**Folding hexacopter frame: product brief**

**Who and why**
- Survey and inspection crews need a six-motor drone frame that travels in a car and lifts cameras and sensors.
- We are a specialist maker selling through dealers. Dealers fit motors, electronics and battery, and do repairs.
- Volume: 200 frames a year.

**Ratings**
- Wheelbase 1130 mm, propellers up to 21 inches.
- Take-off mass 15 kg, including 5 kg of payload carried underneath.
- Peak thrust 49 N per motor.

**Size and mass**
- Bare frame: 3.2 kg at most.
- Folded, without propellers and battery: fits a 600 mm cube.
- At least 400 mm clear under the body for payload.

**Use**
- One person folds and spreads it without tools.
- Spread arms lock by themselves and release only on a deliberate action. A half-folded arm stays where it is left.
- Stands on a 15° slope.
- Works outdoors in damp and dust.

**Loads**
- Landing: 3 g on the landing gear, 5 g on the arms and motors.
- Motor, controller and propeller: up to 450 g per arm.
- A motor springs no more than 4 mm at peak thrust.
- A 100 N hand load at a motor, spread or folded, does no damage.

**Must fit**
- Motors with M3 or M4 screws on 25 to 35 mm circles.
- One speed controller per motor, up to 55 × 35 × 20 mm, kept cool.
- Wiring to each motor, an 11 mm bundle, protected along its way.
- Flight controller on a 45 mm square of M3 screws.
- Battery held by two 25 mm straps.
- Battery lead or tether, 7 × 17 mm, entering from below. A 100 N tug must not reach its connector.

**Repair**
- A dealer replaces a broken arm or leg with hand tools.

**Our shop**
- A small airframe workshop with saws, lathes, CNC mills and routers, printers and a composites bench. Suppliers offer casting, moulding, extrusion, sheet metal, springs, tube, coating and standard hardware.

# The design

**1. What the ratings mean at the hinge**

- Six motors on a 1130 mm circle stand 565 mm apart. A 21 inch propeller is 533 mm across, which leaves 32 mm between tips.
- The fold pivot sits 176 mm from the centre, so the motor is 389 mm from it. Peak thrust gives 49 N × 0.389 m = 19 N·m.
- An arm with its motor weighs on the hinge like 5.4 N at the motor axis, or 2.1 N·m. At 5 g that is 27 N and 10.5 N·m the other way.
- Standing at 15 kg puts 74 N on each skid. A 3 g landing puts 220 N there, or 110 N per leg.

**2. Fold the arms down between the legs**

From pivot to nose an arm is 430 mm long.

- *Sideways:* the tip would lie √(176² + 430²) = 465 mm from the centre, so the package would be 930 mm across. Swung further in, each arm would meet the next hinge.
- *Upwards:* the arms would add to the legs, about 920 mm in all.
- *Downwards:* the arms use the height that the payload needs anyway. The package is 528 × 476 × 501 mm.

The folding mounts pass the skids with about 7 mm to spare.

**3. Let thrust close the hinge**

The pivot lies 14 mm below the tube's axis in flight. Thrust therefore presses the sleeve's housing on the hinge block, 16 mm or more from the pivot: at most 19 / 0.016 = 1.2 kN, in plain compression. The latch carries only weight, landing shocks and handling. At 5 g it sees 10.5 / 0.024 = 440 N over two hooks. With pivot and latch exchanged, the latch would carry full thrust on every flight.

**4. A latch that takes up its own play**

- A spring pulls a 3 mm hardened cross pin into two hooks. The arm swings out, the pin climbs the hooks' ramps and drops in.
- The hooks' inner faces lean 12°, so the pin wedges out play. The top 1 mm is square, so load cannot lift the pin out.
- The button must go in 3.1 mm before the arm is free. Bare, it would yield to any knock that deep, so three walls of the sleeve guard it. They stand 2 mm higher than its head and leave 20 mm between them for a fingertip. The hub's side is open, because the upper plate passes there in assembly.

**5. Friction holds a half-folded arm**

Two dry brass shims sit between knuckles and cheeks. A screw in the pivot pin clamps them through a conical spring washer. Of the screw's 1450 N, about 1280 N reaches the shims and gives 2 × 1280 × 0.25 × 3.6 mm = 2.3 N·m, against 2.1 N·m of weight. At 90° a web in the sleeve lands on two horns, 12 mm from the pivot.

**6. Tube size follows from motor movement**

The arm is a bought carbon tube, 25 × 23 × 330 mm, 70 GPa. Over the 270 mm between clamps it lets the motor rise 1.8 mm at 49 N. Hinge and hub, with the hub's plates in carbon-epoxy, bring this to an estimated 2.8 mm. A 20 × 18 mm tube has half the stiffness: 3.6 mm in the tube alone, and past 4 mm with the hinge.

**7. A shallow box for the hub**

- Two plates stand 37 mm apart, with the hinge blocks between them. The arm's 19 N·m becomes a pair of in-plane forces of about 480 N. A single plate would take it all in bending.
- Twelve standoffs tie the plates together, and six tabbed side panels brace them against sliding. Six standoffs stand beside or between the leg sockets, where the legs bend the hub.
- The lower plate is 3 mm because it takes the legs' moments; the upper plate and hatch are 2 mm.
- The hatch carries the flight controller beneath and the battery on top.
- Plates, hatch and side panels are 3K carbon-epoxy sheet, 45 GPa and 550 MPa. Phenolic laminate would have no margin in a 3 g landing; see the check. Carbon-epoxy conducts, so the edges of the lead's window, which are routed sharp, must be rounded by hand and sealed with epoxy.
- The covers of the motor boxes are phenolic laminate, which insulates and routes cleanly.

**8. Splayed legs on skids**

- Vertical legs would stand only 124 mm apart and tip at about 7°. A 20° splay gives a 441 mm track and about 25°, with the centre of mass at hub height.
- Struts and skids are 16 × 1 mm tube in 6061. At 3 g a strut sees 110 N × 147 mm / 166 mm³ = 97 MPa at the socket's mouth, against a yield of about 240 MPa.
- Each tee has one slit for both bores. The skid's bore is 0.1 mm closer, so the skid is gripped before the strut stops the slit. Each side's two struts and skid must come from one bar.

**9. Motor box, wires and leads**

- Each mount is a milled 6061 box. Eight radial slots, 4.2 mm wide, take the motor circles.
- The bay is 65 mm long at its full 43 mm width, and 27.5 mm deep. Side vents and an open cover cool the controller.
- Wires run through the tube, past an acetal guard at each end, and through a 13 mm tunnel in the hinge block. Leave about 20 mm of slack at the hinge, since they lie outside the bend.
- The battery lead enters through an 8 × 19 mm window and is tied to a bridge inside.

**10. Processes for 200 frames a year**

Even the 1,200 hinge sleeves a year do not justify dedicated moulds or dies.

- *Routed sheet:* plates, hatch, panels, covers. Slots get round ends.
- *Milled 7075:* hinge blocks and sleeves, for their small, highly stressed hooks and cheeks.
- *Milled 6061:* mounts, sockets, tees, lead bridge.
- *Turned:* standoffs, pivot pins, latch buttons, wire guards.
- *Coiled:* latch springs, from 0.7 mm stainless wire.
- *Sawn:* struts, skids and foam; the foam's ends are then rounded.
- *Bought:* arm tubes, dowels, shims, washers, plugs, screws.

Aluminium is anodised, the pivot pin nickel-plated, and most small hardware stainless.

**Order of assembly**

1. Round and seal the edges of the lead's window. Screw sockets, standoffs and lead bridge to the lower plate.
2. Put spring and button in each sleeve and press in the cross pin.
3. Bed the shims in the block, press the button, slide the block in, fit the pivot and set its friction. Grease the latch and the pivot pin, never the shims.
4. Screw the hinges to the lower plate.
5. Add side panels, upper plate and hatch.
6. Fit guards, tubes and mounts. Level each motor face and clamp it, bed the tube with a 49 N pull at the motor in the direction of thrust, then drill and tap the tube through sleeve and collar for two set screws. Fit the covers.
7. Clamp the struts. Load the skids with tees, foam and plugs, then tighten them on a flat floor.

**Check against the brief**

- *Wheelbase and propellers:* met, 1130 mm and 32 mm between tips.
- *Mass:* estimated at 2.9 kg, to be weighed.
- *Folded size:* met, 528 × 476 × 501 mm bare; motors up to 90 mm tall still stay within 600 mm.
- *Clearance:* met, 450 mm below the screw heads.
- *15° slope:* met; it tips at about 25° with the centre of mass at hub height, and at 15° only if that centre lies over 820 mm up.
- *Payload 5 kg:* it clamps to the struts on a tray that is not part of the frame. At peak thrust it pulls about 25 N per leg, less than the 37 N of standing, but held only by the socket clamps, whose grip must be calculated; to be tested.
- *3 g landing:* struts met, 97 MPa against 240. Skids met: loaded at their tips, 110 N × 180 mm / 166 mm³ = 119 MPa. Sockets and tees still need their sums. Lower plate met: an estimated 45 MPa when standing on a slippery floor becomes 3 × 45 = 135 MPa, a quarter of the carbon-epoxy's 550 MPa. It would leave phenolic laminate no margin.
- *Arms at 5 g:* 440 N on the latch; to be tested.
- *Motor movement:* estimated 2.8 mm with carbon-epoxy hub plates, more with phenolic; to be tested. A new tube also beds into its sleeve by an estimated 1.1 to 2.3 mm at the motor, so check the motor faces after the first run-up. Unbedded, a motor could move 2.8 + 2.3 = 5.1 mm in that run-up, though only the 2.8 mm is spring, which the brief limits to 4 mm. Step 6 therefore beds each tube at 49 N before drilling it.
- *100 N hand load:* to be tested. Spread, a downward push puts 39 N·m / 24 mm = 1.6 kN on the latch; the stress in its hooks and pin must be worked out. Folded, the horns see 39 N·m / 12 mm = 3.2 kN. Estimates reach about 0.85 of the alloy's yield.
- *Folding and locking:* no tools, self-locking; met. Release only on a deliberate action is missed: a flat knock lands on the guard, and the button frees the arm only 2 + 3.1 = 5.1 mm below the guard's rim, but there is no second lock, and a round thing less than about 50 mm thick can still reach the button from the hub's side. This stays open until a piece fitted after the upper plate closes that side, or a second lock is added. Check all six before flight, and never load the frame while it lies on the guards.
- *Arm stays put:* to be tested; the margin is only a tenth. Below a friction of about 0.23 the arm sags, so a higher screw force must be worked out.
- *Motors, controllers, wiring, straps:* all fit; met. The hatch has 26 mm slots for the straps and M3 holes on a 45 mm square for the flight controller, also met. Controller cooling and wire wear at the hinge are to be tested.
- *Lead tug:* the pull seats the bridge on the plate, but the cable tie's grip on the lead is to be tested.
- *Damp and dust:* to be tested; the hinges are unsealed. The blackened set screws would rust and must become stainless, and insulation where carbon meets aluminium has to be settled.
- *Repair:* met with hand tools. A new arm tube also needs a hand drill and an M2.5 tap, and one side's struts and skid must be changed as a set from one bar.

design.py (build123d, millimetres) builds the pieces and their assembly, and ends with product, the parts list, where each made piece names the folder of its shop programs. Part 1 of 2:

FILE: design.py
"""Up is toward the skids. The plates keep their flying names, so the lower plate lies on top."""
import math

from build123d import *


# Screws; all go in with medium-strength threadlocker
# Clamp screws are tightened to 0.6 N m on the sleeves, 0.4 N m on collars and sockets, and 0.5 N m on the tees
M3, M3_CORE, M3_CLEAR, M3_LENGTH = 3, 2.5, 3.2, 8
M25, M25_CORE, M25_CLEAR = 2.5, 2.05, 2.7
CLAMP_SCREW, PIVOT_SCREW, SET_SCREW = 10, 6, 3
M3_WASHER_D, M3_WASHER = 7, 0.6  # DIN 6796 conical spring washer, drawn flat
TAP_DEPTH, CORE_DEPTH = 7.5, 9.5  # blind M3 holes
LEAD_IN = 0.5  # mouths of the tube bores
TUBE_PLAY, LEG_PLAY = 0.03, 0.15  # before clamping, on ground arm tube (0/-0.05) and drawn leg tube (+-0.1)
SKID_PLAY, TEE_PLAY = 0.1, 0.2  # the tee's one slit grips the skid before the strut stops it; a frame's struts and skids are cut from one bar
EDGE = 0.3  # broken edges of turned pieces

# Hub; its own x is the line of flight
ARMS, MOTOR_R, HEADING = 6, 565, 30
PITCH = 360 / ARMS
PLATE_T, HUB_GAP, HUB_FLAT = 2, 37, 149
LOWER_T = 3  # it takes the legs' moments: 45 MPa standing at 15 kg on a slippery floor, 225 MPa at 5 g
EAR_R, EAR_HALF, EAR_ROOT, EAR_ROUND = 170, 18, 57, 3
PANEL_R, PANEL_L, TAB_AT, TAB_L, TAB_RELIEF = 145.5, 126, 32, 28, 2.2
SLOT_L, SLOT_W = 30.6, 2.2
STANDOFF_D, RIM_STANDOFF_R = 8, 137.5
HATCH_STANDOFFS = [(0, 55), (0, -55), (66, 48.5), (-66, 48.5), (66, -48.5), (-66, -48.5)]
HATCH_FLAT, HATCH_ROUND, OPENING = 81, 6, [(50, -47), (72, 0), (50, 47)]
STRAP_SLOT, STRAP_PITCH = (26, 3), (80, 76)  # for two 25 mm straps round a battery, which pass outside the flight controller's spacers
BOARD_PITCH = 45  # M3 square of flight controllers and their damping plates
ACCESS_D = 6.5  # driver and screw pass the upper plate to each socket
LEAD_AT, LEAD_WINDOW, LEAD_SCREWS = 112, (8, 19, 2), 22
SIGNAL_AT, SIGNAL_SLOT = (104.5, -55), (4, 11)
AERIAL_AT, AERIAL_D = (31, 129), 6
BRIDGE_L, BRIDGE_W, BRIDGE_H, BRIDGE_ARCH = 30, 7, 13, (14, 10, 3.2)

# Hinge; its x counts from the block's outer face, its z from the tube's axis
HINGE_R, BLOCK_L, BLOCK_W = 171, 40, 32
BLOCK_SCREWS = [(x, y) for x in (-5, -35) for y in (-12.5, 12.5)]
BLOCK_WELL = (34, 17, 3.5)
TUNNEL_D, TUNNEL_Z, TUNNEL_EDGE = 13, 2.5, 0.8  # the wires' way, above the pressed latch
BLOCK_WINDOW, BLOCK_BRACE = (23, 31, 3.2), 2.5
PIVOT_X, PIVOT_Z, PIVOT_D, PIVOT_PLAY = 5, 14, 5, 0.05
KNUCKLE_R, KNUCKLE_TOP, KNUCKLE_ROUND = 5.5, 19, 3.5
PIVOT_HEAD, PIVOT_SLOT = (7, 1.5), (1, 0.8)
LUG_IN, LUG_OUT, ROOT_R = 4.5, 11, 1.6
FOLD = 90
# Folded, the web between the cheeks lands on a horn of each lug, 12 mm from the pivot
STOP_LEVER, HORN_BACK, HORN_FACE, HORN_BEVEL = 12, -0.8, 5.2, 3.5
# The pivot screw, at about 1450 N, draws the cheeks onto two dry shims until the hinge holds 2.3 N m; an arm with its motor weighs 2.1 N m
SHIM_D, SHIM_BORE, SHIM_T, SHIM_PLAY = 9, 5.1, 1, 0.02  # picked by thickness for this play
SHIM_SEAT, CHEEK_LEAD_IN, PIVOT_DRAW = (9.1, 0.5), 0.4, 0.6

# Latch; hooks, slots, guide and pivot pin get lithium grease
LATCH_X, LATCH_Z, LATCH_D, LATCH_TRAVEL = 4, -10, 3, 3.5
LATCH_SLOT_W, LATCH_PRESS = 3.1, 0.02
LATCH_TAKE_UP = 1.3  # spare stroke down the wedge, which seats a hook from 0.2 tight to 0.2 slack or worn
HOOK_WEDGE, HOOK_LAND = 12, 1  # above the wedge the hook is square, so that no load lifts the pin out
HOOK_TOP, HOOK_FLOOR, HOOK_FOOT, HOOK_CHIN = -8.4, -13, -16.6, -15
HOOK_CREST, HOOK_KNEE, HOOK_TIP = 6.2, 10.2, 14.7
HOOK_RAMPS, HOOK_BLEND = (25, 15), 30  # the ramp flattens toward the tip, where the slot meets it tilted
BUTTON_D, BUTTON_PLAY, BUTTON_END, BUTTON_HEAD, BUTTON_FLATS = 6, 0.1, 2.5, (10, 2), 5
SPRING_D, SPRING_WIRE, SPRING_COILS, SPRING_FITTED, SPRING_FREE = 8, 0.7, 5, 11, 18.5
FENCE_RISE, FENCE_GAP, FENCE_WALLS, FENCE_ROUND = 2, 20, (4, 2), 3  # the button's guard stands higher than its head and lets a fingertip in

# Hinge sleeve and arm tube
TUBE_D, TUBE_WALL, TUBE_L, WIRE_BORE = 25, 1, 330, 21
SLEEVE_L, SLEEVE_D, SLEEVE_SEAT, SLEEVE_KEY = 45, 28, 16, 27
KEY_SEAT, KEY_SEAT_D = 14.3, 5  # spot faces under the set screws' heads
HOUSING_L, HOUSING_TOP = 13.5, -2
POCKET_L, POCKET_FLOOR, GUIDE_HALF, GUIDE_TOP = 12, -17.5, 4, -13
LANE_L, LANE_TOP, LANE_ROUND = 15.2, -9.8, 2.1
CHEEK_OUT, CHEEK_END, CHEEK_ROUND, CHEEK_RUN_OUT = 15, 14.2, 4.5, 30
CHEEK_KNEE, CHEEK_TIP = (13, 16), 11
CLAMP_HALF, CLAMP_TOP, CLAMP_Z, CLAMP_ROUND = 5, 19.5, 16.3, 1.5
SLIT_W, SLIT_EYE, SLEEVE_CLAMP_L, SLEEVE_EYE = 1.5, 3, 7, 21

# Motor mount; its x counts from the motor's axis
BOX_REAR, BOX_SHOULDER, BOX_NOSE, BOX_W, BOX_H = -47, 32.5, 41, 46, 30
BOX_BEVEL, BOX_ROUND = (3, 5), 2
BOX_WALL, BOX_REAR_WALL, BOX_FLOOR = 1.5, 3, 2.5
BOSS, BOSS_ROUND, BAY_ROUND = 3.5, 1.8, 3.1
COVER_X, COVER_Y = (-42.5, 30), 19
COLLAR_D, COLLAR_L, MOUNT_KEY = 29, 32, -61
MOUNT_CLAMP_L, MOUNT_CLAMP_X, MOUNT_EYE = 14, (-75.3, -68.7), -54
MOTOR_SLOT_ANGLES = range(0, 360, 45)
MOTOR_CIRCLES, MOTOR_SLOT_W, MOTOR_SHAFT = (25, 35), 4.2, 10  # M3 or M4 on the 25 to 35 mm bolt circles of 50 and 62 mm outrunners
VENT_L, VENT_W, VENT_X, VENT_PITCH, VENT_ROWS = 18, 1.5, (-21, 11), 4, 4
GUARD_FLANGE, GUARD_L, GUARD_BORE, GUARD_PLAY, GUARD_EDGE = (24.8, 1.5), 5, 18, 0.2, 0.4
COVER_T, COVER_SLOT_W, COVER_EAR = PLATE_T, 2.5, 2.2
COVER_WINDOW_AT, COVER_WINDOW = (7, -4.5), (29, 27)
COVER_PORT_AT, COVER_PORT = (-36, 11), (17, 10.5, 4)
COVER_SLOTS = [  # x, y, length, direction
    (-34, 1.5, 21, 0), (-34, -4, 21, 0), (-34, -9.5, 21, 0), (-26.5, -15.5, 21, 0), (-11.5, 15.5, 21, 0), (13, 15.5, 21, 0),
    (-19, 0, 21, 90), (-13, 0, 21, 90)]
NOSE_SLOTS = [(26.5, 0, 21, 90), (31.5, 0, 21, 90)]
NOSE_X, NOSE_HOLES = 31.5, [(0, 4.5), (6, 3.5), (11, 2.5)]  # distance from the middle, diameter
HOLED_COVERS = (2, 3, 4)  # these three have the holes in place of the nose slots
TURNED_COVERS = (2, 3)  # these two lie the other way up

# Landing gear
LEG_D, LEG_WALL, STRUT_L, SPLAY = 16, 1, 450, 20
SOCKET_X, SOCKET_Y = 66, 62
CUP_D, CUP_L, CUP_SEAT, FLANGE_T = 20, 34, 5, 6
FLANGE_HOLES, FLANGE_EAR, FLANGE_BACK = [(-13.5, -3.5), (13.5, -3.5), (0, 16)], 4, 11
CUP_CLAMP_L, CUP_CLAMP_TOP, CUP_CLAMP_Y = 7, 15.3, 12.3
CUP_EYE = 14.5  # the slit runs down to a drilled eye just above the flange
SAW_W = 1
TEE_L, TEE_D, TEE_H, TEE_SEAT, TEE_SHOULDER, TEE_ROUND = 32, 21, 36, 9, 7, 2.2
TEE_COLLAR_H, TEE_EAR_H, TEE_EAR_X, TEE_EAR_HALF, TEE_NOTCH, TEE_BEVEL = 9.5, 7, 17, 5, 5.5, 2.5
TEE_SCREWS = [(-11.5, -14), (11.5, -14), (-13.7, -32.5), (13.7, -32.5)]
SKID_L = 525
FOAM_D, FOAM_BORE, FOAM_L, FOAM_ROUND = 35, 15, 160, 3
PLUG_HEAD, PLUG_L, PLUG_STEM, PLUG_BORE = (19, 1.5), 12, 12.4, 10
PLUG_RIBS, PLUG_RIB, PLUG_PRESS = (3, 6, 9), 1.2, 0.09

# Worked out
HALF_GAP = HUB_GAP / 2
FENCE_H = SPRING_FITTED + BUTTON_HEAD[1] + FENCE_RISE
MID = HALF_GAP + FENCE_H
SHIM_Y = LUG_OUT - SHIM_SEAT[1]
CHEEK_IN = SHIM_Y + SHIM_T + SHIM_PLAY
CHEEK_BACK, CHEEK_TOP = PIVOT_X - CHEEK_ROUND, PIVOT_Z + CHEEK_ROUND
HORN_TOP = PIVOT_Z + STOP_LEVER
WEB_END, WEB_TOP = PIVOT_X + STOP_LEVER + LEAD_IN, PIVOT_Z + PIVOT_X - HORN_FACE
SLEEVE_CLAMP_X = SLEEVE_L - SLEEVE_CLAMP_L / 2
PIVOT_L = BLOCK_W - PIVOT_DRAW
BUTTON_NECK = -HALF_GAP - SPRING_FITTED - LATCH_Z
TUBE_R = HINGE_R + SLEEVE_SEAT + GUARD_FLANGE[1]
MOUNT_SEAT = TUBE_R + TUBE_L + GUARD_FLANGE[1] - MOTOR_R
COLLAR_END = BOX_REAR - COLLAR_L
BAY_REAR = BOX_REAR + BOX_REAR_WALL
TUBE_KEYS = (HINGE_R + SLEEVE_KEY - TUBE_R, MOTOR_R + MOUNT_KEY - TUBE_R)
COVER_SCREWS = [(x, side * COVER_Y) for x in COVER_X for side in (-1, 1)]
VENTS = [(x, (row - (VENT_ROWS - 1) / 2) * VENT_PITCH) for x in VENT_X for row in range(VENT_ROWS)]
CUP_CLAMP_Z = CUP_L - CUP_CLAMP_L / 2
TEE_FLANK = [(TEE_D / 2, TEE_EAR_H - TEE_H), (TEE_L / 2, -TEE_SHOULDER)]
LEG_L = CUP_SEAT + STRUT_L + TEE_SEAT
LEAN = Rot(-SPLAY, 0, 0)
BASE = (Align.CENTER, Align.CENTER, Align.MIN)


def turned(point, angle):
    """A point of the plane, turned about the origin."""
    return tuple(Vector(*point[:2]).rotate(Axis.Z, angle))[:2] + tuple(point[2:])


SIDES = [k * PITCH for k in range(ARMS)]
EARS = [side + PITCH / 2 for side in SIDES]
RIM_STANDOFFS = [turned((RIM_STANDOFF_R, 0), side) for side in SIDES]
HINGE_SCREWS = [turned((HINGE_R + x, y), ear) for ear in EARS for x, y in BLOCK_SCREWS]
SOCKETS = [(side, x) for side in (0, 180) for x in (-SOCKET_X, SOCKET_X)]
SOCKET_SCREWS = [turned((x + u, SOCKET_Y + v), side) for side, x in SOCKETS for u, v in FLANGE_HOLES]
BRIDGE_SCREWS = [(LEAD_AT + side * LEAD_SCREWS / 2, 0) for side in (-1, 1)]
LOWER_HOLES = HINGE_SCREWS + RIM_STANDOFFS + HATCH_STANDOFFS + BRIDGE_SCREWS + SOCKET_SCREWS
UPPER_HOLES = HINGE_SCREWS + RIM_STANDOFFS + HATCH_STANDOFFS
HATCH_HOLES = HATCH_STANDOFFS + [(u * BOARD_PITCH / 2, v * BOARD_PITCH / 2) for u, v in ((1, 1), (-1, 1), (-1, -1), (1, -1))]


# Planes and sketches

def across(x):
    """The plane square to x; its own axes are y and z."""
    return Plane.YZ.offset(x)


def beside(y):
    """The plane square to y; its own axes are x and z, and it faces -y."""
    return Plane.XZ.offset(-y)


def rounded(corners):
    """A polygon whose corners are (x, y) or (x, y, radius)."""
    points = [Vector(*corner[:2]) for corner in corners]
    bends = []
    for k, corner in enumerate(corners):
        here, radius = points[k], corner[2] if len(corner) > 2 else 0
        back, on = (points[k - 1] - here).normalized(), (points[(k + 1) % len(points)] - here).normalized()
        half = math.radians(back.get_angle(on)) / 2
        reach = radius / math.tan(half)
        bends.append((here + back * reach, here + (back + on).normalized() * radius * (1 / math.sin(half) - 1), here + on * reach))
    with BuildSketch() as sketch:
        with BuildLine():
            for (start, crown, end), following in zip(bends, bends[1:] + bends[:1]):
                if (end - start).length > 1e-6:
                    ThreePointArc(start, crown, end)
                if (following[0] - end).length > 1e-6:
                    Line(end, following[0])
        make_face()
    face = sketch.face()
    return face if face.normal_at().Z > 0 else -face


def both_sides(corners):
    """Corners on +x, followed by their mirror images."""
    return corners + [(-x, *rest) for x, *rest in reversed(corners) if x]


def belt(circles):
    """The outline drawn taut round circles (x, y, radius), which are given anticlockwise."""
    spans = []
    for (x0, y0, r0), (x1, y1, r1) in zip(circles, circles[1:] + circles[:1]):
        way = Vector(x1 - x0, y1 - y0)
        out = way.normalized().rotate(Axis.Z, -math.degrees(math.acos((r0 - r1) / way.length)))
        spans.append((Vector(x0, y0) + out * r0, Vector(x1, y1) + out * r1))
    with BuildSketch() as sketch:
        with BuildLine():
            for (start, end), (following, _) in zip(spans, spans[1:] + spans[:1]):
                Line(start, end)
                TangentArc(end, following, tangent=end - start)
        make_face()
    return sketch.face()


def tapped_blind():
    """The room of a blind M3 hole, from z = 0 down."""
    with BuildPart() as hole:
        with BuildSketch():
            Circle(M3 / 2)
        extrude(amount=-TAP_DEPTH)
        with BuildSketch():
            Circle(M3_CORE / 2)
        extrude(amount=-CORE_DEPTH)
    return hole.part


def tube_seat(bore, depth):
    """The room of a tube's bore with its lead-in, from z = 0 down."""
    r = bore / 2
    with BuildPart() as seat:
        with BuildSketch(Plane.XZ):
            Polygon((0, 0), (0, -depth), (r, -depth), (r, -LEAD_IN), (r + LEAD_IN, 0), align=None)
        revolve(axis=Axis.Z)
    return seat.part


def key_seat():
    """The room of a set screw on the +y side of a tube along x: tapped hole and spot face."""
    with BuildPart() as seat:
        for y, d in ((0, M25), (KEY_SEAT, KEY_SEAT_D)):
            with BuildSketch(beside(y)):
                Circle(d / 2)
            extrude(amount=-BLOCK_W / 2)
    return seat.part


def clamp_lug(top, foot):
    """The section of the lug that a clamp screw draws shut."""
    return rounded(both_sides([(CLAMP_HALF, foot), (CLAMP_HALF, top, CLAMP_ROUND)]))


SHEET = "3K carbon-epoxy, 0/45/90 lay-up, 45 GPa, 550 MPa"


def hub_outline():
    ear = [turned((HUB_FLAT, EAR_ROOT, 2 * EAR_ROUND), -PITCH / 2), (EAR_R, -EAR_HALF, EAR_ROUND),
           (EAR_R, EAR_HALF, EAR_ROUND), turned((HUB_FLAT, -EAR_ROOT, 2 * EAR_ROUND), PITCH / 2)]
    return rounded([turned(corner, angle) for angle in EARS for corner in ear])


def hatch_outline():
    return rounded([turned((HATCH_FLAT / math.cos(math.radians(PITCH / 2)), 0, HATCH_ROUND), ear) for ear in EARS])


def hatch_opening():
    """It lies within the inner standoffs, which tie the two plates together beside the sockets."""
    return rounded(both_sides([(x, y, HATCH_ROUND) for x, y in OPENING]))


def access_holes():
    with BuildSketch() as holes:
        with Locations(*SOCKET_SCREWS):
            Circle(ACCESS_D / 2)
    return holes.sketch


def strap_slots():
    with BuildSketch() as slots:
        with GridLocations(*STRAP_PITCH, 2, 2):
            SlotOverall(*STRAP_SLOT)
    return slots.sketch


def tab_slots():
    """The two slots of one side."""
    with BuildSketch() as slots:
        with Locations((PANEL_R, -TAB_AT), (PANEL_R, TAB_AT)):
            SlotOverall(SLOT_L, SLOT_W, rotation=90)
    return slots.sketch


def lead_ways():
    """Ways through the lower plate for battery lead or tether, payload signal and aerial."""
    with BuildSketch() as ways:
        with Locations((LEAD_AT, 0)):
            RectangleRounded(*LEAD_WINDOW)
        with Locations(SIGNAL_AT):
            SlotOverall(SIGNAL_SLOT[1], SIGNAL_SLOT[0], rotation=90)
        with Locations(AERIAL_AT):
            Circle(AERIAL_D / 2)
    return ways.sketch


def hub_plate(thickness, holes, openings):
    with BuildPart() as plate:
        with BuildSketch():
            add(hub_outline())
            for side in SIDES:
                add(tab_slots().rotate(Axis.Z, side), mode=Mode.SUBTRACT)
            add(openings, mode=Mode.SUBTRACT)
            with Locations(*holes):
                Circle(M3_CLEAR / 2, mode=Mode.SUBTRACT)
        extrude(amount=thickness)
    return plate.part


def make_lower_plate():
    return hub_plate(LOWER_T, LOWER_HOLES, lead_ways())


def make_upper_plate():
    return hub_plate(PLATE_T, UPPER_HOLES, access_holes() + hatch_opening())


def make_hatch():
    """Laps the upper plate; its six screws go through both into the inner standoffs."""
    with BuildPart() as hatch:
        with BuildSketch():
            add(hatch_outline())
            add(strap_slots(), mode=Mode.SUBTRACT)
            with Locations(*HATCH_HOLES):
                Circle(M3_CLEAR / 2, mode=Mode.SUBTRACT)
        extrude(amount=PLATE_T)
    return hatch.part


def panel_outline():
    with BuildSketch() as outline:
        Rectangle(PANEL_L, HUB_GAP)
        with Locations(*[(x, (LOWER_T - PLATE_T) / 2) for x in (-TAB_AT, TAB_AT)]):
            Rectangle(TAB_L, HUB_GAP + LOWER_T + PLATE_T)
        chamfer([v for v in outline.vertices() if abs(v.Y) > HALF_GAP + PLATE_T / 2], LEAD_IN)
        # Reliefs at the tabs' roots let the plates seat
        with Locations(*[(x + side * (TAB_L + TAB_RELIEF) / 2, y) for x in (-TAB_AT, TAB_AT) for side in (-1, 1) for y in (-HALF_GAP, HALF_GAP)]):
            Circle(TAB_RELIEF / 2, mode=Mode.SUBTRACT)
    return outline.face()


def make_side_panel():
    with BuildPart() as panel:
        extrude(panel_outline(), PLATE_T, dir=(0, 0, 1))
    return panel.part


def make_standoff():
    with BuildPart() as standoff:
        Cylinder(STANDOFF_D / 2, HUB_GAP, align=BASE)
        chamfer(standoff.edges().filter_by(GeomType.CIRCLE), EDGE)
        with Locations(Pos(0, 0, HUB_GAP), Rot(180, 0, 0)):
            add(tapped_blind(), mode=Mode.SUBTRACT)
    return standoff.part


def bridge_outline():
    span, rise, radius = BRIDGE_ARCH
    return rounded(both_sides([(0, -rise), (span / 2, -rise, radius), (span / 2, 0), (BRIDGE_L / 2, 0), (BRIDGE_L / 2, -BRIDGE_H, radius)])[1:])


def make_lead_bridge():
    """Spans the lead window inside the hub; the lead is tied to it."""
    with BuildPart() as bridge:
        extrude(beside(0) * bridge_outline(), BRIDGE_W / 2, both=True)
        with Locations((-LEAD_SCREWS / 2, 0), (LEAD_SCREWS / 2, 0)):
            add(tapped_blind(), mode=Mode.SUBTRACT)
    return bridge.part


# Hinge

def lug_outline():
    """Hook, knuckle and horn from the side. The hook's ramp lifts the latch pin; its inner face catches and wedges it."""
    wedge, steep, gentle = (math.tan(math.radians(angle)) for angle in (HOOK_WEDGE, *HOOK_RAMPS))
    catch = LATCH_X + LATCH_D / 2 * math.hypot(1, wedge)
    land, root = (catch + wedge * (z - LATCH_Z) for z in (HOOK_TOP - HOOK_LAND, HOOK_FLOOR))
    knee = HOOK_TOP - steep * (HOOK_KNEE - HOOK_CREST)
    front, low = PIVOT_X + KNUCKLE_R, PIVOT_Z - KNUCKLE_R
    hook = [(0, HOOK_FOOT), (HOOK_CREST, HOOK_FOOT), (HOOK_TIP, HOOK_CHIN, LEAD_IN), (HOOK_TIP, knee - gentle * (HOOK_TIP - HOOK_KNEE), EDGE),
            (HOOK_KNEE, knee, HOOK_BLEND), (HOOK_CREST, HOOK_TOP), (land, HOOK_TOP), (land, HOOK_TOP - HOOK_LAND), (root, HOOK_FLOOR, ROOT_R), (0, HOOK_FLOOR, ROOT_R)]
    knuckle = [(0, low, ROOT_R), (front, low, KNUCKLE_R), (front, KNUCKLE_TOP, KNUCKLE_ROUND), (HORN_FACE, KNUCKLE_TOP, ROOT_R)]
    horn = [(HORN_FACE, HORN_TOP), (HORN_BACK + HORN_BEVEL, HORN_TOP), (HORN_BACK, HORN_TOP - HORN_BEVEL), (HORN_BACK, HALF_GAP)]
    return rounded([(-BLOCK_L, -HALF_GAP), (0, -HALF_GAP), *hook, *knuckle, *horn, (-BLOCK_L, HALF_GAP)])


def tunnel():
    """The room of the wires' way through the block, with chamfered mouths."""
    r, mouth = TUNNEL_D / 2, TUNNEL_D / 2 + TUNNEL_EDGE
    with BuildPart() as way:
        with BuildSketch():
            Polygon((-BLOCK_L, 0), (ROOT_R, 0), (ROOT_R, mouth), (0, mouth), (-TUNNEL_EDGE, r), (TUNNEL_EDGE - BLOCK_L, r), (-BLOCK_L, mouth), align=None)
        revolve(axis=Axis.X)
    return way.part


def block_windows():
    """Two triangles in each side, with a brace between them."""
    length, height, radius = BLOCK_WINDOW
    x, z = length / 2, height / 2
    shift = BLOCK_BRACE / 2 * math.hypot(length, height)
    triangle = [(x, z), (-x + shift / height, z), (x, -z + shift / length)]
    return [rounded([(way * u - BLOCK_L / 2, way * v, radius) for u, v in triangle]) for way in (1, -1)]


def block_well():
    with BuildSketch() as well:
        with Locations((-BLOCK_L / 2, 0)):
            RectangleRounded(*BLOCK_WELL)
    return well.face()


def make_hinge_block():
    with BuildPart() as block:
        Box(BLOCK_L, BLOCK_W, HUB_GAP, align=(Align.MAX, Align.CENTER, Align.CENTER))
        for y in (LUG_OUT, -LUG_IN):
            extrude(beside(y) * lug_outline(), LUG_OUT - LUG_IN, dir=(0, -1, 0))
        extrude(block_well(), HALF_GAP, both=True, mode=Mode.SUBTRACT)
        for window in block_windows():
            extrude(beside(0) * window, BLOCK_W / 2, both=True, mode=Mode.SUBTRACT)
        with Locations((0, 0, TUNNEL_Z)):
            add(tunnel(), mode=Mode.SUBTRACT)
        for way in (1, -1):
            for y, d in ((0, PIVOT_D), (SHIM_Y, SHIM_SEAT[0])):
                with BuildSketch(beside(way * y)):
                    with Locations((PIVOT_X, PIVOT_Z)):
                        Circle(d / 2)
                extrude(amount=-way * LUG_OUT, mode=Mode.SUBTRACT)
        with Locations(*[Pos(x, y, way * HALF_GAP) * Rot(90 - 90 * way, 0, 0) for x, y in BLOCK_SCREWS for way in (1, -1)]):
            add(tapped_blind(), mode=Mode.SUBTRACT)
    return block.part


def groove_centre():
    """Where the round root lies between barrel and cheek."""
    y = CHEEK_IN - ROOT_R
    return y, math.sqrt((SLEEVE_D / 2 + ROOT_R) ** 2 - y ** 2)


def sleeve_section():
    """The barrel with a cheek on each side, seen along the arm."""
    r, centre, corner = SLEEVE_D / 2, Vector(*groove_centre()), Vector(CHEEK_OUT, HOUSING_TOP)
    foot = corner.normalized().rotate(Axis.Z, -math.degrees(math.acos(r / corner.length))) * r
    root = centre.normalized() * r
    with BuildSketch() as section:
        with BuildLine():
            Polyline(foot, corner, (CHEEK_OUT, CHEEK_TOP), (CHEEK_IN, CHEEK_TOP), (CHEEK_IN, centre.Y))
            RadiusArc((CHEEK_IN, centre.Y), root, ROOT_R)
            mirror(about=Plane.YZ)
            ThreePointArc(root, (0, r), (-root.X, root.Y))
            ThreePointArc(foot, (0, -r), (-foot.X, foot.Y))
        make_face()
    return section.face()


def sleeve_side():
    return rounded([(CHEEK_BACK, -HALF_GAP), (SLEEVE_L, -HALF_GAP), (SLEEVE_L, CHEEK_TIP), (*CHEEK_KNEE, 4),
                    (PIVOT_X + CHEEK_ROUND, CHEEK_TOP), (CHEEK_BACK, CHEEK_TOP, CHEEK_ROUND)])


def sleeve_plan():
    half = [(0, CHEEK_OUT), (HOUSING_L, CHEEK_OUT), (SLEEVE_L, CHEEK_END)]
    return rounded(half + [(x, -y) for x, y in reversed(half)])


def latch_pocket():
    """Room for the knuckles and hooks; the button's guide stands between the hooks."""
    return rounded(both_sides([(GUIDE_HALF, GUIDE_TOP, 1), (GUIDE_HALF, POCKET_FLOOR, ROOT_R), (CHEEK_IN, POCKET_FLOOR, ROOT_R), (CHEEK_IN, 2 * CHEEK_TOP)]))


def hook_lanes():
    """Deeper room for the hooks' tips; it shows as a window on each side of the barrel."""
    with BuildSketch() as lanes:
        with Locations(*[(way * (GUIDE_HALF + CHEEK_IN) / 2, (POCKET_FLOOR + LANE_TOP) / 2) for way in (1, -1)]):
            RectangleRounded(CHEEK_IN - GUIDE_HALF, LANE_TOP - POCKET_FLOOR, LANE_ROUND)
    return lanes.sketch


def latch_slot():
    with BuildSketch() as slot:
        with Locations((LATCH_X, LATCH_Z + (LATCH_TRAVEL - LATCH_TAKE_UP) / 2)):
            SlotOverall(LATCH_TRAVEL + LATCH_TAKE_UP + LATCH_D, LATCH_SLOT_W, rotation=90)
    return slot.face()


def button_fence():
    """Three walls round the latch button; the hub's side stays open, so that the upper plate can pass."""
    (side, end), y = FENCE_WALLS, FENCE_GAP / 2
    half = [(HOUSING_L - end, y, FENCE_ROUND), (0, y), (0, y + side), (HOUSING_L, y + side, FENCE_ROUND)]
    return rounded(half + [(x, -v, *rest) for x, v, *rest in reversed(half)])


def keyhole(eye, mouth):
    """A clamp's slit, from its mouth to the drilled eye that ends it."""
    with BuildSketch() as slit:
        with Locations(((eye + mouth) / 2, 0)):
            Rectangle(abs(mouth - eye), SLIT_W)
        with Locations((eye, 0)):
            Circle(SLIT_EYE / 2)
    return slit.face()


def make_hinge_sleeve():
    cone = math.tan(math.radians(CHEEK_RUN_OUT))
    with BuildPart() as sleeve:
        # Barrel, cheeks and pivot bosses
        extrude(across(0) * sleeve_section(), SLEEVE_L, dir=(1, 0, 0))
        extrude(sleeve_plan(), HUB_GAP, both=True, mode=Mode.INTERSECT)
        with Locations((PIVOT_X, 0, PIVOT_Z)):
            Box(2 * CHEEK_ROUND, BLOCK_W, 2 * CHEEK_ROUND)
        for way in (1, -1):
            with BuildSketch(beside(way * groove_centre()[0])):
                Rectangle(SLEEVE_L, 2 * CHEEK_TOP, align=(Align.MIN, Align.MIN))
                add(sleeve_side(), mode=Mode.SUBTRACT)
            extrude(amount=-way * BLOCK_W, mode=Mode.SUBTRACT)
        with BuildSketch():
            Polygon((SLEEVE_L, CHEEK_END), (SLEEVE_L, CHEEK_END + cone * HOUSING_L), (SLEEVE_L - HOUSING_L, CHEEK_END + cone * HOUSING_L), align=None)
        revolve(axis=Axis.X, mode=Mode.SUBTRACT)
        # Web, latch housing and clamp lug
        for z, mode in ((0, Mode.ADD), (WEB_TOP, Mode.SUBTRACT)):
            with Locations((0, 0, z)):
                Box(WEB_END, 2 * CHEEK_IN, WEB_TOP, align=(Align.MIN, Align.CENTER, Align.MIN), mode=mode)
        with Locations((0, 0, -HALF_GAP)):
            Box(HOUSING_L, BLOCK_W, HALF_GAP + HOUSING_TOP, align=(Align.MIN, Align.CENTER, Align.MIN))
        extrude(Pos(0, 0, -HALF_GAP) * button_fence(), FENCE_H, dir=(0, 0, -1))
        extrude(across(SLEEVE_L) * clamp_lug(CLAMP_TOP, 0), SLEEVE_CLAMP_L, dir=(-1, 0, 0))
        extrude(across(0) * latch_pocket(), POCKET_L, dir=(1, 0, 0), mode=Mode.SUBTRACT)
        extrude(across(0) * hook_lanes(), LANE_L, dir=(1, 0, 0), mode=Mode.SUBTRACT)
        extrude(beside(0) * latch_slot(), BLOCK_W / 2, both=True, mode=Mode.SUBTRACT)
        # Only the housing bears on the block; the cheeks stand back, with a lead-in for the shims
        mouth = CHEEK_IN + CHEEK_LEAD_IN
        with BuildSketch(Plane.XY.offset(HOUSING_TOP)):
            with Locations((CHEEK_BACK, 0)):
                Rectangle(CHEEK_BACK, BLOCK_W, align=(Align.MAX, Align.CENTER))
                Polygon((0, mouth), (0, -mouth), (CHEEK_LEAD_IN, -CHEEK_IN), (CHEEK_LEAD_IN, CHEEK_IN), align=None)
        extrude(amount=HUB_GAP, mode=Mode.SUBTRACT)
        with Locations((LATCH_X, 0, -HALF_GAP)):
            Cylinder(BUTTON_D / 2, HALF_GAP, align=BASE, mode=Mode.SUBTRACT)
        # Tube seat, wire way and slit
        with Locations(across(SLEEVE_L)):
            add(tube_seat(TUBE_D + TUBE_PLAY, SLEEVE_L - SLEEVE_SEAT), mode=Mode.SUBTRACT)
        with BuildSketch(across(POCKET_L)):
            Circle(WIRE_BORE / 2)
        extrude(amount=SLEEVE_SEAT, mode=Mode.SUBTRACT)
        extrude(keyhole(SLEEVE_EYE, SLEEVE_L), CLAMP_TOP, dir=(0, 0, 1), mode=Mode.SUBTRACT)
        # Pivot, clamp screw and set screw
        for at, d, reach in (((PIVOT_X, PIVOT_Z), PIVOT_D, BLOCK_W), ((PIVOT_X, PIVOT_Z), PIVOT_D, -BLOCK_W),
                             ((SLEEVE_CLAMP_X, CLAMP_Z), M3_CLEAR, -CLAMP_HALF), ((SLEEVE_CLAMP_X, CLAMP_Z), M3, CLAMP_HALF)):
            with BuildSketch(beside(0)):
                with Locations(at):
                    Circle(d / 2)
            extrude(amount=reach, mode=Mode.SUBTRACT)
        with Locations((SLEEVE_KEY, 0, 0)):
            add(key_seat(), mode=Mode.SUBTRACT)
    return sleeve.part


def make_pivot_pin():
    """Slotted head under z = 0; the far end is tapped for the screw that sets the hinge's friction."""
    head_d, head_h = PIVOT_HEAD
    with BuildPart() as pin:
        Cylinder((PIVOT_D - PIVOT_PLAY) / 2, PIVOT_L, align=BASE)
        with Locations((0, 0, -head_h)):
            Cylinder(head_d / 2, head_h, align=BASE)
        rims = pin.edges().filter_by(GeomType.CIRCLE).sort_by(Axis.Z)
        chamfer([rims[0], rims[-1]], EDGE)
        with Locations((0, 0, -head_h)):
            Box(head_d, *PIVOT_SLOT, align=BASE, mode=Mode.SUBTRACT)
        with Locations((0, 0, PIVOT_L)):
            add(tapped_blind(), mode=Mode.SUBTRACT)
    return pin.part


def make_latch_button():
    """A forked anvil on the two flats clocks and backs the rod while the pin is pressed in, flush with the housing."""
    head_d, head_h = BUTTON_HEAD
    with BuildPart() as button:
        with Locations((0, 0, BUTTON_NECK)):
            Cylinder((BUTTON_D - BUTTON_PLAY) / 2, BUTTON_END - BUTTON_NECK, align=BASE)
        with Locations((0, 0, BUTTON_NECK - head_h)):
            Cylinder(head_d / 2, head_h, align=BASE)
        rims = button.edges().filter_by(GeomType.CIRCLE).sort_by(Axis.Z)
        chamfer([rims[0], rims[-1]], LEAD_IN)
        with Locations(*[(0, way * (BUTTON_FLATS + BUTTON_D) / 2, 0) for way in (1, -1)]):
            Box(BUTTON_D, BUTTON_D, 2 * BUTTON_END, mode=Mode.SUBTRACT)
        with Locations(beside(BUTTON_FLATS / 2) * Rot(180, 0, 0)):
            CounterSinkHole((LATCH_D - LATCH_PRESS) / 2, (LATCH_D + LEAD_IN) / 2, BUTTON_FLATS, 90)
    return button.part


def ring(outside, bore, length):
    with BuildPart() as piece:
        with BuildSketch():
            Circle(outside / 2)
            Circle(bore / 2, mode=Mode.SUBTRACT)
        extrude(amount=length)
    return piece.part


def make_latch_spring():
    return ring(SPRING_D, SPRING_D - 2 * SPRING_WIRE, SPRING_FITTED)


# Arm

def box_outline():
    y, (back, side) = BOX_W / 2, BOX_BEVEL
    with BuildSketch() as outline:
        with BuildLine():
            Polyline((BOX_SHOULDER, y), (BOX_REAR + back, y), (BOX_REAR, y - side), (BOX_REAR, side - y), (BOX_REAR + back, -y), (BOX_SHOULDER, -y))
            ThreePointArc((BOX_SHOULDER, -y), (BOX_NOSE, 0), (BOX_SHOULDER, y))
        make_face()
        fillet([v for v in outline.vertices() if v.X > BOX_REAR + back / 2], BOX_ROUND)
    return outline.face()


def bay_outline():
    """The speed controller's bay, with a screw boss in each corner."""
    y, boss = BOX_W / 2 - BOX_WALL, COVER_Y - BOSS
    rear, front = COVER_X[0] + BOSS, COVER_X[1] - BOSS
    rise = BOX_NOSE - BOX_SHOULDER
    nose_r = (rise ** 2 + (BOX_W / 2) ** 2) / (2 * rise)
    nose = BOX_NOSE - nose_r + math.sqrt((nose_r - BOX_WALL) ** 2 - boss ** 2)
    half = [(nose, boss), (front, boss), (front, y), (rear, y), (rear, boss), (BAY_REAR, boss)]
    with BuildSketch() as bay:
        with BuildLine():
            Polyline(*half, *[(u, -v) for u, v in reversed(half)])
            ThreePointArc((nose, -boss), (BOX_NOSE - BOX_WALL, 0), (nose, boss))
        make_face()
        bosses = [v for v in bay.vertices() if abs(v.Y) < y - 1 and rear - 1 < v.X < front + 1]
        fillet([v for v in bay.vertices() if v not in bosses], BAY_ROUND)
        fillet([v for v in bay.vertices() if any((Vector(v) - Vector(b)).length < 1e-3 for b in bosses)], BOSS_ROUND)
    return bay.face()


def motor_slot():
    inner, outer = MOTOR_CIRCLES
    with BuildSketch() as slot:
        with Locations(((inner + outer) / 4, 0)):
            SlotCenterToCenter((outer - inner) / 2, MOTOR_SLOT_W)
    return slot.face()


def make_motor_mount():
    with BuildPart() as mount:
        # Box and collar
        extrude(box_outline(), BOX_H / 2, both=True)
        with BuildSketch(across(COLLAR_END)):
            Circle(COLLAR_D / 2)
        extrude(amount=COLLAR_L)
        extrude(across(COLLAR_END) * clamp_lug(CLAMP_TOP, 0), MOUNT_CLAMP_L, dir=(1, 0, 0))
        extrude(Pos(0, 0, BOX_H / 2) * bay_outline(), BOX_H - BOX_FLOOR, dir=(0, 0, -1), mode=Mode.SUBTRACT)
        with Locations(*[(x, y, BOX_H / 2) for x, y in COVER_SCREWS]):
            add(tapped_blind(), mode=Mode.SUBTRACT)
        # Motor face and vents
        with BuildSketch():
            Circle(MOTOR_SHAFT / 2)
            for angle in MOTOR_SLOT_ANGLES:
                add(motor_slot().rotate(Axis.Z, angle))
        extrude(amount=-BOX_H, mode=Mode.SUBTRACT)
        with BuildSketch(beside(0)):
            with Locations(*VENTS):
                SlotOverall(VENT_L, VENT_W)
        extrude(amount=BOX_W, both=True, mode=Mode.SUBTRACT)
        # Tube seat, wire way and slit
        with Locations(Pos(COLLAR_END, 0, 0) * Rot(0, -90, 0)):
            add(tube_seat(TUBE_D + TUBE_PLAY, MOUNT_SEAT - COLLAR_END), mode=Mode.SUBTRACT)
        with BuildSketch(across(MOUNT_SEAT)):
            Circle(WIRE_BORE / 2)
        extrude(amount=BAY_REAR - MOUNT_SEAT, mode=Mode.SUBTRACT)
        extrude(keyhole(MOUNT_EYE, COLLAR_END), CLAMP_TOP, dir=(0, 0, 1), mode=Mode.SUBTRACT)
        # Clamp screws and set screw
        for d, reach in ((M25_CLEAR, -CLAMP_HALF), (M25, CLAMP_HALF)):
            with BuildSketch(beside(0)):
                with Locations(*[(x, CLAMP_Z) for x in MOUNT_CLAMP_X]):
                    Circle(d / 2)
            extrude(amount=reach, mode=Mode.SUBTRACT)
        with Locations((MOUNT_KEY, 0, 0)):
            add(key_seat(), mode=Mode.SUBTRACT)
    return mount.part


def make_wire_guard():
    """One at each end of the tube keeps the wires off carbon and metal; the tube shuts its flange in."""
    flange_d, flange_t = GUARD_FLANGE
    with BuildPart() as guard:
        Cylinder((WIRE_BORE - GUARD_PLAY) / 2, GUARD_L, align=BASE)
        with Locations((0, 0, -flange_t)):
            Cylinder(flange_d / 2, flange_t, align=BASE)
        Cylinder(GUARD_BORE / 2, 4 * GUARD_L, mode=Mode.SUBTRACT)
        ends = guard.edges().filter_by(GeomType.CIRCLE).group_by(Axis.Z)
        chamfer(ends[0] + ends[-1], GUARD_EDGE)
    return guard.part


def cover_vents(holed):
    with BuildSketch() as vents:
        for x, y, length, way in COVER_SLOTS + ([] if holed else NOSE_SLOTS):
            with Locations((x, y)):
                SlotOverall(length, COVER_SLOT_W, rotation=way)
        for y, d in NOSE_HOLES if holed else []:
            with Locations((NOSE_X, -y), (NOSE_X, y)):
                Circle(d / 2)
    return vents.sketch


def cover_windows():
    """The controller's cooling window, with a relief in each corner, and the port for the motor's wires."""
    with BuildSketch() as windows:
        with Locations(COVER_WINDOW_AT):
            Rectangle(*COVER_WINDOW)
            with GridLocations(COVER_WINDOW[0] - COVER_EAR, COVER_WINDOW[1], 2, 2):
                Circle(COVER_EAR / 2)
        with Locations(COVER_PORT_AT):
            RectangleRounded(*COVER_PORT)
    return windows.sketch


def cover_plate(holed):
    with BuildPart() as cover:
        with BuildSketch():
            add(box_outline())
            add(cover_vents(holed), mode=Mode.SUBTRACT)
            add(cover_windows(), mode=Mode.SUBTRACT)
            with Locations(*COVER_SCREWS):
                Circle(M3_CLEAR / 2, mode=Mode.SUBTRACT)
        extrude(amount=COVER_T)
    return cover.part


def make_mount_cover():
    return cover_plate(holed=False)


def make_holed_cover():
    return cover_plate(holed=True)


# Landing gear

def flange_outline():
    left, right, outer = [(x, y, FLANGE_EAR) for x, y in FLANGE_HOLES]
    foot = (0, FLANGE_T * math.tan(math.radians(SPLAY)), FLANGE_BACK)
    return belt([left, foot, right, outer])


def make_strut_socket():
    cup = Plane(LEAN)
    with BuildPart() as socket:
        with BuildSketch(cup):
            Circle(CUP_D / 2)
        extrude(amount=CUP_L)
        split(bisect_by=Plane.XY.offset(FLANGE_T), keep=Keep.TOP)
        extrude(flange_outline(), FLANGE_T, dir=(0, 0, 1))
        extrude(cup.offset(CUP_L) * clamp_lug(CUP_CLAMP_TOP, 0), CUP_CLAMP_L, dir=-cup.z_dir)
        with Locations(cup.offset(CUP_L)):
            add(tube_seat(LEG_D + LEG_PLAY, CUP_L - CUP_SEAT), mode=Mode.SUBTRACT)
        outward = Plane(origin=(0, 0, 0), x_dir=cup.z_dir, z_dir=cup.y_dir)
        extrude(outward * keyhole(CUP_EYE, CUP_L), CUP_CLAMP_TOP, dir=cup.y_dir, mode=Mode.SUBTRACT)
        side = Plane(origin=(0, 0, 0), x_dir=cup.y_dir, z_dir=(1, 0, 0))
        for d, reach in ((M25_CLEAR, CLAMP_HALF), (M25, -CLAMP_HALF)):
            with BuildSketch(side):
                with Locations((CUP_CLAMP_Y, CUP_CLAMP_Z)):
                    Circle(d / 2)
            extrude(amount=reach, mode=Mode.SUBTRACT)
        with BuildSketch():
            with Locations(*FLANGE_HOLES):
                Circle(M3 / 2)
        extrude(amount=FLANGE_T, mode=Mode.SUBTRACT)
    return socket.part


def make_strut():
    return ring(LEG_D, LEG_D - 2 * LEG_WALL, STRUT_L)


def make_skid():
    return ring(LEG_D, LEG_D - 2 * LEG_WALL, SKID_L)


def tee_section():
    """The saddle, seen along the skid."""
    r = TEE_D / 2
    return rounded(both_sides([(r, -TEE_H), (r, r, r)]))


def tee_side():
    ear = TEE_EAR_H - TEE_H
    return rounded(both_sides([(TEE_EAR_X, -TEE_H), (TEE_EAR_X, ear), (*TEE_FLANK[0], TEE_ROUND), (*TEE_FLANK[1], 2 * TEE_ROUND), (TEE_L / 2, TEE_D / 2)]))


def tee_collar():
    """The round collar with its two ears, seen along the strut."""
    with BuildSketch() as collar:
        Circle(TEE_D / 2)
        RectangleRounded(2 * TEE_EAR_X, 2 * TEE_EAR_HALF, CLAMP_ROUND)
    return collar.face()


def tee_notches():
    """Seats for the two screws under the skid."""
    with BuildSketch() as notches:
        with Locations(*[(x + math.copysign(TEE_L / 4, x), z) for x, z in TEE_SCREWS[:2]]):
            SlotCenterToCenter(TEE_L / 2, TEE_NOTCH)
    return notches.sketch


def make_tee():
    """The skid runs along x and the strut comes from -z; one slit opens both bores."""
    with BuildPart() as tee:
        extrude(across(0) * tee_section(), TEE_EAR_X, both=True)
        extrude(beside(0) * tee_side(), TEE_D, both=True, mode=Mode.INTERSECT)
        with BuildSketch(Plane.XY.offset(-TEE_H)):
            Rectangle(2 * TEE_L, 2 * TEE_D)
            add(tee_collar(), mode=Mode.SUBTRACT)
        extrude(amount=TEE_COLLAR_H, mode=Mode.SUBTRACT)
        for way in (1, -1):
            extrude(beside(way * TEE_EAR_HALF) * tee_notches(), TEE_D, dir=(0, way, 0), mode=Mode.SUBTRACT)
            for side in (1, -1):
                low, high = (Vector(side * x, way * TEE_D / 2, z) for x, z in TEE_FLANK)
                with BuildSketch(Plane(origin=low, x_dir=(0, 1, 0), z_dir=high - low)):
                    RegularPolygon(TEE_BEVEL, 4)
                extrude(amount=TEE_H, mode=Mode.SUBTRACT)
        with Locations(across(TEE_L / 2), Pos(-TEE_L / 2, 0, 0) * Rot(0, -90, 0)):
            add(tube_seat(LEG_D + SKID_PLAY, TEE_L / 2), mode=Mode.SUBTRACT)
        with Locations(Pos(0, 0, -TEE_H) * Rot(180, 0, 0)):
            add(tube_seat(LEG_D + TEE_PLAY, TEE_H - TEE_SEAT), mode=Mode.SUBTRACT)
        Box(2 * TEE_L, SAW_W, TEE_H, align=(Align.CENTER, Align.CENTER, Align.MAX), mode=Mode.SUBTRACT)
        for d, reach in ((M25_CLEAR, -TEE_EAR_HALF), (M25, TEE_EAR_HALF)):
            with BuildSketch(beside(0)):
                with Locations(*TEE_SCREWS):
                    Circle(d / 2)
            extrude(amount=reach, mode=Mode.SUBTRACT)
    return tee.part


def make_foam_sleeve():
    with BuildPart() as foam:
        Cylinder(FOAM_D / 2, FOAM_L, align=BASE)
        fillet(foam.edges().filter_by(GeomType.CIRCLE), FOAM_ROUND)
        Cylinder(FOAM_BORE / 2, FOAM_L, align=BASE, mode=Mode.SUBTRACT)
    return foam.part


# Bought

def arm_tube():
    """Stock carbon tube. Once the arm is clamped and its motor face is level, the two holes are drilled and tapped through sleeve and collar."""
    with BuildPart() as tube:
        add(ring(TUBE_D, TUBE_D - 2 * TUBE_WALL, TUBE_L))
        with BuildSketch(beside(0)):
            with Locations(*[(0, z) for z in TUBE_KEYS]):
                Circle(M25 / 2)
        extrude(amount=-TUBE_D, mode=Mode.SUBTRACT)
    return tube.part


def skid_plug():
    head_d, head_h = PLUG_HEAD
    with BuildPart() as plug:
        Cylinder(head_d / 2, head_h, align=BASE)
        fillet(plug.edges().sort_by(Axis.Z)[-1], 1)
        with BuildSketch():
            Circle(PLUG_STEM / 2)
            Circle(PLUG_BORE / 2, mode=Mode.SUBTRACT)
        extrude(amount=-PLUG_L)
        # The ribs are 15 across when free and fold back in the tube; drawn as fitted
        with Locations(*[(0, 0, -depth - PLUG_RIB) for depth in PLUG_RIBS]):
            add(ring(LEG_D - 2 * LEG_WALL + PLUG_PRESS, PLUG_BORE, PLUG_RIB))
    return plug.part


def cap_screw(d, length):
    """ISO 4762."""
    head, key = {M25: (4.5, 2), M3: (5.5, 2.5)}[d]
    with BuildPart() as screw:
        Cylinder(head / 2, d, align=BASE)
        with BuildSketch():
            Circle(d / 2)
        extrude(amount=-length)
        rims = screw.edges().filter_by(GeomType.CIRCLE).sort_by(Axis.Z)
        chamfer([rims[0], rims[-1]], d / 10)
        with BuildSketch(Plane.XY.offset(d)):
            RegularPolygon(key / 2, 6, major_radius=False)
        extrude(amount=-0.55 * d, mode=Mode.SUBTRACT)
    return screw.part


def set_screw():
    """ISO 7380 M2.5; the head seats on its spot face and the tip keys the tube."""
    rim, crown, height, key = 2.35, 1, 1.4, 1.5
    with BuildPart() as screw:
        with BuildSketch(Plane.XZ):
            with BuildLine():
                Polyline((crown, height), (0, height), (0, -SET_SCREW), (M25 / 2 - EDGE, -SET_SCREW), (M25 / 2, EDGE - SET_SCREW), (M25 / 2, 0), (rim, 0), (rim, EDGE))
                RadiusArc((rim, EDGE), (crown, height), -M25)
            make_face()
        revolve(axis=Axis.Z)
        with BuildSketch(Plane.XY.offset(height)):
            RegularPolygon(key / 2, 6, major_radius=False)
        extrude(amount=-1, mode=Mode.SUBTRACT)
    return screw.part


def latch_pin():
    """ISO 8734, hardened."""
    with BuildPart() as pin:
        Cylinder(LATCH_D / 2, BLOCK_W, align=BASE)
        chamfer(pin.edges().filter_by(GeomType.CIRCLE), EDGE)
    return pin.part

if __name__ == "__main__":
    OVER, TO_X, TO_Y = Rot(180, 0, 0), Rot(0, 90, 0), Rot(-90, 0, 0)
    TOP, BOTTOM = HALF_GAP + LOWER_T, -HALF_GAP - PLATE_T
    hub = Pos(0, 0, MID) * Rot(0, 0, HEADING)
    arms = [Pos(0, 0, MID) * Rot(0, 0, k * PITCH) for k in range(ARMS)]
    hinges = [arm * Pos(HINGE_R, 0, 0) for arm in arms]
    mounts = [arm * Pos(MOTOR_R, 0, 0) for arm in arms]
    sockets = [hub * Rot(0, 0, side) * Pos(x, SOCKET_Y, TOP) for side, x in SOCKETS]
    tees = [socket * LEAN * Pos(0, 0, LEG_L) for socket in sockets]
    skids = [hub * Pos(0, 0, TOP) * Rot(0, 0, side) * Pos(0, SOCKET_Y, 0) * LEAN * Pos(0, 0, LEG_L) for side in (0, 180)]
    skid_ends = [skid * Rot(0, way * 90, 0) * Pos(0, 0, SKID_L / 2) for skid in skids for way in (-1, 1)]
    covers = [mount * Pos(0, 0, BOX_H / 2) * (Pos(0, 0, COVER_T) * OVER if k in TURNED_COVERS else Location()) for k, mount in enumerate(mounts)]
    guard_seats = [Pos(HINGE_R + SLEEVE_SEAT, 0, 0) * Rot(0, -90, 0), Pos(MOTOR_R + MOUNT_SEAT, 0, 0) * TO_X]
    standoffs = RIM_STANDOFFS + HATCH_STANDOFFS
    slotted = [k for k in range(ARMS) if k not in HOLED_COVERS]

    panel, standoff, block, sleeve = make_side_panel(), make_standoff(), make_hinge_block(), make_hinge_sleeve()
    pivot, button, spring, tube = make_pivot_pin(), make_latch_button(), make_latch_spring(), arm_tube()
    box, guard, cover, holed_cover = make_motor_mount(), make_wire_guard(), make_mount_cover(), make_holed_cover()
    cup, strut, tee, rail, foam = make_strut_socket(), make_strut(), make_tee(), make_skid(), make_foam_sleeve()
    screw, short_screw = cap_screw(M3, M3_LENGTH), cap_screw(M3, PIVOT_SCREW)
    long_screw, clamp_screw = cap_screw(M3, CLAMP_SCREW), cap_screw(M25, CLAMP_SCREW)
    shim, washer, key, pin, plug = ring(SHIM_D, SHIM_BORE, SHIM_T), ring(M3_WASHER_D, M3_CLEAR, M3_WASHER), set_screw(), latch_pin(), skid_plug()

    assembly = Compound(children=[
        hub * Pos(0, 0, HALF_GAP) * make_lower_plate(),  # Lower plate-1
        hub * Pos(0, 0, BOTTOM) * make_upper_plate(),  # Upper plate-1
        hub * Pos(0, 0, BOTTOM - PLATE_T) * make_hatch(),  # Hatch-1
        hub * Pos(LEAD_AT, 0, HALF_GAP) * make_lead_bridge(),  # Lead bridge-1
        *[hub * Rot(0, 0, side) * across(PANEL_R - PLATE_T / 2).location * panel for side in SIDES],  # Side panel
        *[hub * Pos(x, y, -HALF_GAP) * standoff for x, y in standoffs],  # Standoff
        *[hinge * block for hinge in hinges],  # Hinge block
        *[hinge * Pos(x, y, TOP) * screw for hinge in hinges for x, y in BLOCK_SCREWS],  # Lower plate screw
        *[hub * Pos(x, y, TOP) * screw for x, y in standoffs + BRIDGE_SCREWS],  # Lower plate screw
        *[hinge * Pos(x, y, BOTTOM) * OVER * screw for hinge in hinges for x, y in BLOCK_SCREWS],  # Upper plate screw
        *[hub * Pos(x, y, BOTTOM) * OVER * screw for x, y in RIM_STANDOFFS],  # Upper plate screw
        *[hub * Pos(x, y, BOTTOM - PLATE_T) * OVER * long_screw for x, y in HATCH_STANDOFFS],  # Hatch screw
        *[hinge * sleeve for hinge in hinges],  # Hinge sleeve
        *[hinge * Pos(PIVOT_X, -BLOCK_W / 2, PIVOT_Z) * TO_Y * pivot for hinge in hinges],  # Pivot pin
        *[hinge * Pos(PIVOT_X, y, PIVOT_Z) * TO_Y * shim for hinge in hinges for y in (SHIM_Y, -SHIM_Y - SHIM_T)],  # Pivot shim
        *[hinge * Pos(PIVOT_X, BLOCK_W / 2, PIVOT_Z) * TO_Y * washer for hinge in hinges],  # Pivot washer
        *[hinge * Pos(PIVOT_X, BLOCK_W / 2 + M3_WASHER, PIVOT_Z) * TO_Y * short_screw for hinge in hinges],  # Pivot screw
        *[hinge * Pos(LATCH_X, 0, LATCH_Z) * button for hinge in hinges],  # Latch button
        *[hinge * Pos(LATCH_X, -BLOCK_W / 2, LATCH_Z) * TO_Y * pin for hinge in hinges],  # Latch pin
        *[hinge * Pos(LATCH_X, 0, LATCH_Z + BUTTON_NECK) * spring for hinge in hinges],  # Latch spring
        *[hinge * Pos(SLEEVE_CLAMP_X, CLAMP_HALF, CLAMP_Z) * TO_Y * long_screw for hinge in hinges],  # Sleeve screw
        *[arm * Pos(TUBE_R, 0, 0) * TO_X * tube for arm in arms],  # Arm tube
        *[arm * Pos(TUBE_R + x, KEY_SEAT, 0) * TO_Y * key for arm in arms for x in TUBE_KEYS],  # Set screw
        *[mount * box for mount in mounts],  # Motor mount
        *[arm * end * guard for arm in arms for end in guard_seats],  # Wire guard
        *[mount * Pos(x, CLAMP_HALF, CLAMP_Z) * TO_Y * clamp_screw for mount in mounts for x in MOUNT_CLAMP_X],  # Collar screw
        *[covers[k] * cover for k in slotted],  # Mount cover
        *[covers[k] * holed_cover for k in HOLED_COVERS],  # Holed cover
        *[mount * Pos(x, y, BOX_H / 2 + COVER_T) * screw for mount in mounts for x, y in COVER_SCREWS],  # Cover screw
        *[socket * cup for socket in sockets],  # Strut socket
        *[socket * Pos(x, y, -LOWER_T) * OVER * long_screw for socket in sockets for x, y in FLANGE_HOLES],  # Flange screw
        *[socket * LEAN * Pos(CLAMP_HALF, CUP_CLAMP_Y, CUP_CLAMP_Z) * TO_X * clamp_screw for socket in sockets],  # Socket screw
        *[socket * LEAN * Pos(0, 0, CUP_SEAT) * strut for socket in sockets],  # Strut
        *[place * tee for place in tees],  # Tee
        *[place * Pos(x, TEE_EAR_HALF, z) * TO_Y * clamp_screw for place in tees for x, z in TEE_SCREWS],  # Tee screw
        *[skid * TO_X * Pos(0, 0, -SKID_L / 2) * rail for skid in skids],  # Skid
        *[end * Pos(0, 0, -FOAM_L) * foam for end in skid_ends],  # Foam sleeve
        *[end * plug for end in skid_ends],  # Skid plug
    ])

    def at(place, *point):
        return list((place * Pos(*point)).position)

    def way(place, *direction):
        return list((place * Pos(*direction)).position - place.position)

    def copies(name, k=0, each=1):
        """The copies of a piece that belong to the k-th of several like groups."""
        return [f"{name}-{k * each + i + 1}" for i in range(each)]

    def put(names, place, direction, travel):
        return {"put": names, "from": way(place, *direction), "travel": travel}

    X, Y, Z, BACK, LEFT, DOWN = (1, 0, 0), (0, 1, 0), (0, 0, 1), (-1, 0, 0), (0, -1, 0), (0, 0, -1)
    ARM_PIECES = {"Hinge sleeve": 1, "Pivot pin": 1, "Pivot washer": 1, "Pivot screw": 1, "Latch spring": 1, "Sleeve screw": 1, "Arm tube": 1,
                  "Set screw": 2, "Motor mount": 1, "Wire guard": 2, "Collar screw": 2, "Cover screw": 4}
    bodies, joins, joints, stops, springs = {"frame": ["Lower plate-1"]}, [], [], [], []
    hinge_steps, arm_steps, gear_steps = [], [], []

    for k, (hinge, mount) in enumerate(zip(hinges, mounts)):
        n = k + 1
        lid = f"Mount cover-{slotted.index(k) + 1}" if k in slotted else f"Holed cover-{HOLED_COVERS.index(k) + 1}"
        shims, guards, keys = (copies(name, k, 2) for name in ("Pivot shim", "Wire guard", "Set screw"))
        bodies[f"arm {n}"] = [copy for name, each in ARM_PIECES.items() for copy in copies(name, k, each)] + [lid]
        bodies[f"latch {n}"] = [f"Latch button-{n}", f"Latch pin-{n}"]
        joins += [[f"Latch pin-{n}", f"Latch button-{n}", "press"],
                  [f"Arm tube-{n}", f"Hinge sleeve-{n}", "clamp"], [f"Arm tube-{n}", f"Motor mount-{n}", "clamp"]]
        # The shims are bedded in their seats with threadlocker
        joins += [[copy, f"Hinge block-{n}", "glue"] for copy in shims]
        # The latch locks the spread arm; at every other angle it stays by the friction on the shims
        # The latch ends on the hooks' wedge; off the hooks it runs LATCH_TAKE_UP further, to its slot's end
        joints += [
            {"name": f"fold {n}", "type": "hinge", "on": "frame", "moves": f"arm {n}", "at": at(hinge, PIVOT_X, 0, PIVOT_Z), "axis": way(hinge, *LEFT),
             "range": [0, FOLD], "after": {f"latch {n}": LATCH_TRAVEL}, "holds_by": [shims[0], f"Hinge sleeve-{n}"]},
            {"name": f"latch {n}", "type": "slide", "on": f"arm {n}", "moves": f"latch {n}", "at": at(hinge, LATCH_X, 0, LATCH_Z), "axis": list(Z),
             "range": [0, LATCH_TRAVEL], "lifted": True}]
        stops += [{"joint": f"fold {n}", "at": end, "between": [f"Hinge sleeve-{n}", f"Hinge block-{n}"]} for end in (0, FOLD)]
        stops += [{"joint": f"latch {n}", "at": end, "between": [f"Latch pin-{n}", f"{name}-{n}"]} for end, name in ((0, "Hinge block"), (LATCH_TRAVEL, "Hinge sleeve"))]
        springs += [{"copy": f"Latch spring-{n}", "from": [f"arm {n}", at(hinge, LATCH_X, 0, -HALF_GAP)],
                     "to": [f"latch {n}", at(hinge, LATCH_X, 0, LATCH_Z + BUTTON_NECK)]}]
        pressed = dict.fromkeys(bodies[f"latch {n}"], [0, 0, LATCH_TRAVEL])
        hinge_steps += [
            {"group": f"block {n}", "steps": [{"put": [f"Hinge block-{n}"]}, put(shims[:1], hinge, Y, 10), put(shims[1:], hinge, LEFT, 10)]},
            {"group": f"hinge {n}", "steps": [
                {"put": [f"Hinge sleeve-{n}"]}, put([f"Latch spring-{n}"], hinge, DOWN, 15), put([f"Latch button-{n}"], hinge, DOWN, 30),
                put([f"Latch pin-{n}"], hinge, Y, 40), {**put([f"@block {n}"], hinge, BACK, 20), "aside": pressed},
                put([f"Pivot pin-{n}"], hinge, LEFT, 40), put([f"Pivot washer-{n}"], hinge, Y, 10), put([f"Pivot screw-{n}"], hinge, Y, 12)]},
            put([f"@hinge {n}"], hinge, DOWN, 50), put(copies("Lower plate screw", k, 4), hinge, Z, 15)]
        arm_steps += [
            put(guards[:1], hinge, X, 40), put([f"Arm tube-{n}"], hinge, X, 40), put([f"Sleeve screw-{n}"], hinge, Y, 15),
            {"group": f"mount {n}", "steps": [{"put": [f"Motor mount-{n}"]}, put(guards[1:], mount, BACK, 45)]},
            put([f"@mount {n}"], mount, X, 40), put(copies("Collar screw", k, 2), mount, Y, 15), put(keys, mount, Y, 10),
            put([lid], mount, Z, 15), put(copies("Cover screw", k, 4), mount, Z, 15)]

    for k, socket in enumerate(sockets):
        n = k + 1
        joins += [[f"Strut-{n}", f"Strut socket-{n}", "clamp"], [f"Strut-{n}", f"Tee-{n}", "clamp"], [f"Skid-{k // 2 + 1}", f"Tee-{n}", "clamp"],
                  [f"Foam sleeve-{n}", f"Skid-{k // 2 + 1}", "press"], [f"Skid plug-{n}", f"Skid-{k // 2 + 1}", "press"]]
        gear_steps += [put([f"Strut-{n}"], socket * LEAN, Z, 40), put([f"Socket screw-{n}"], socket, X, 15)]

    for k, skid in enumerate(skids):
        slid_on = [put([f"{name}-{2 * k + i + 1}"], skid_ends[2 * k + i], Z, travel)
                   for name, travel in (("Tee", 230), ("Foam sleeve", 170), ("Skid plug", 20)) for i in (0, 1)]
        gear_steps += [{"group": f"skid {k + 1}", "steps": [{"put": [f"Skid-{k + 1}"]}, *slid_on]},
                       put([f"@skid {k + 1}"], skid, Z, 40), put(copies("Tee screw", k, 8), skid, Y, 15)]

    hub_screws = copies("Lower plate screw", 0, len(HINGE_SCREWS + standoffs + BRIDGE_SCREWS))[len(HINGE_SCREWS):]
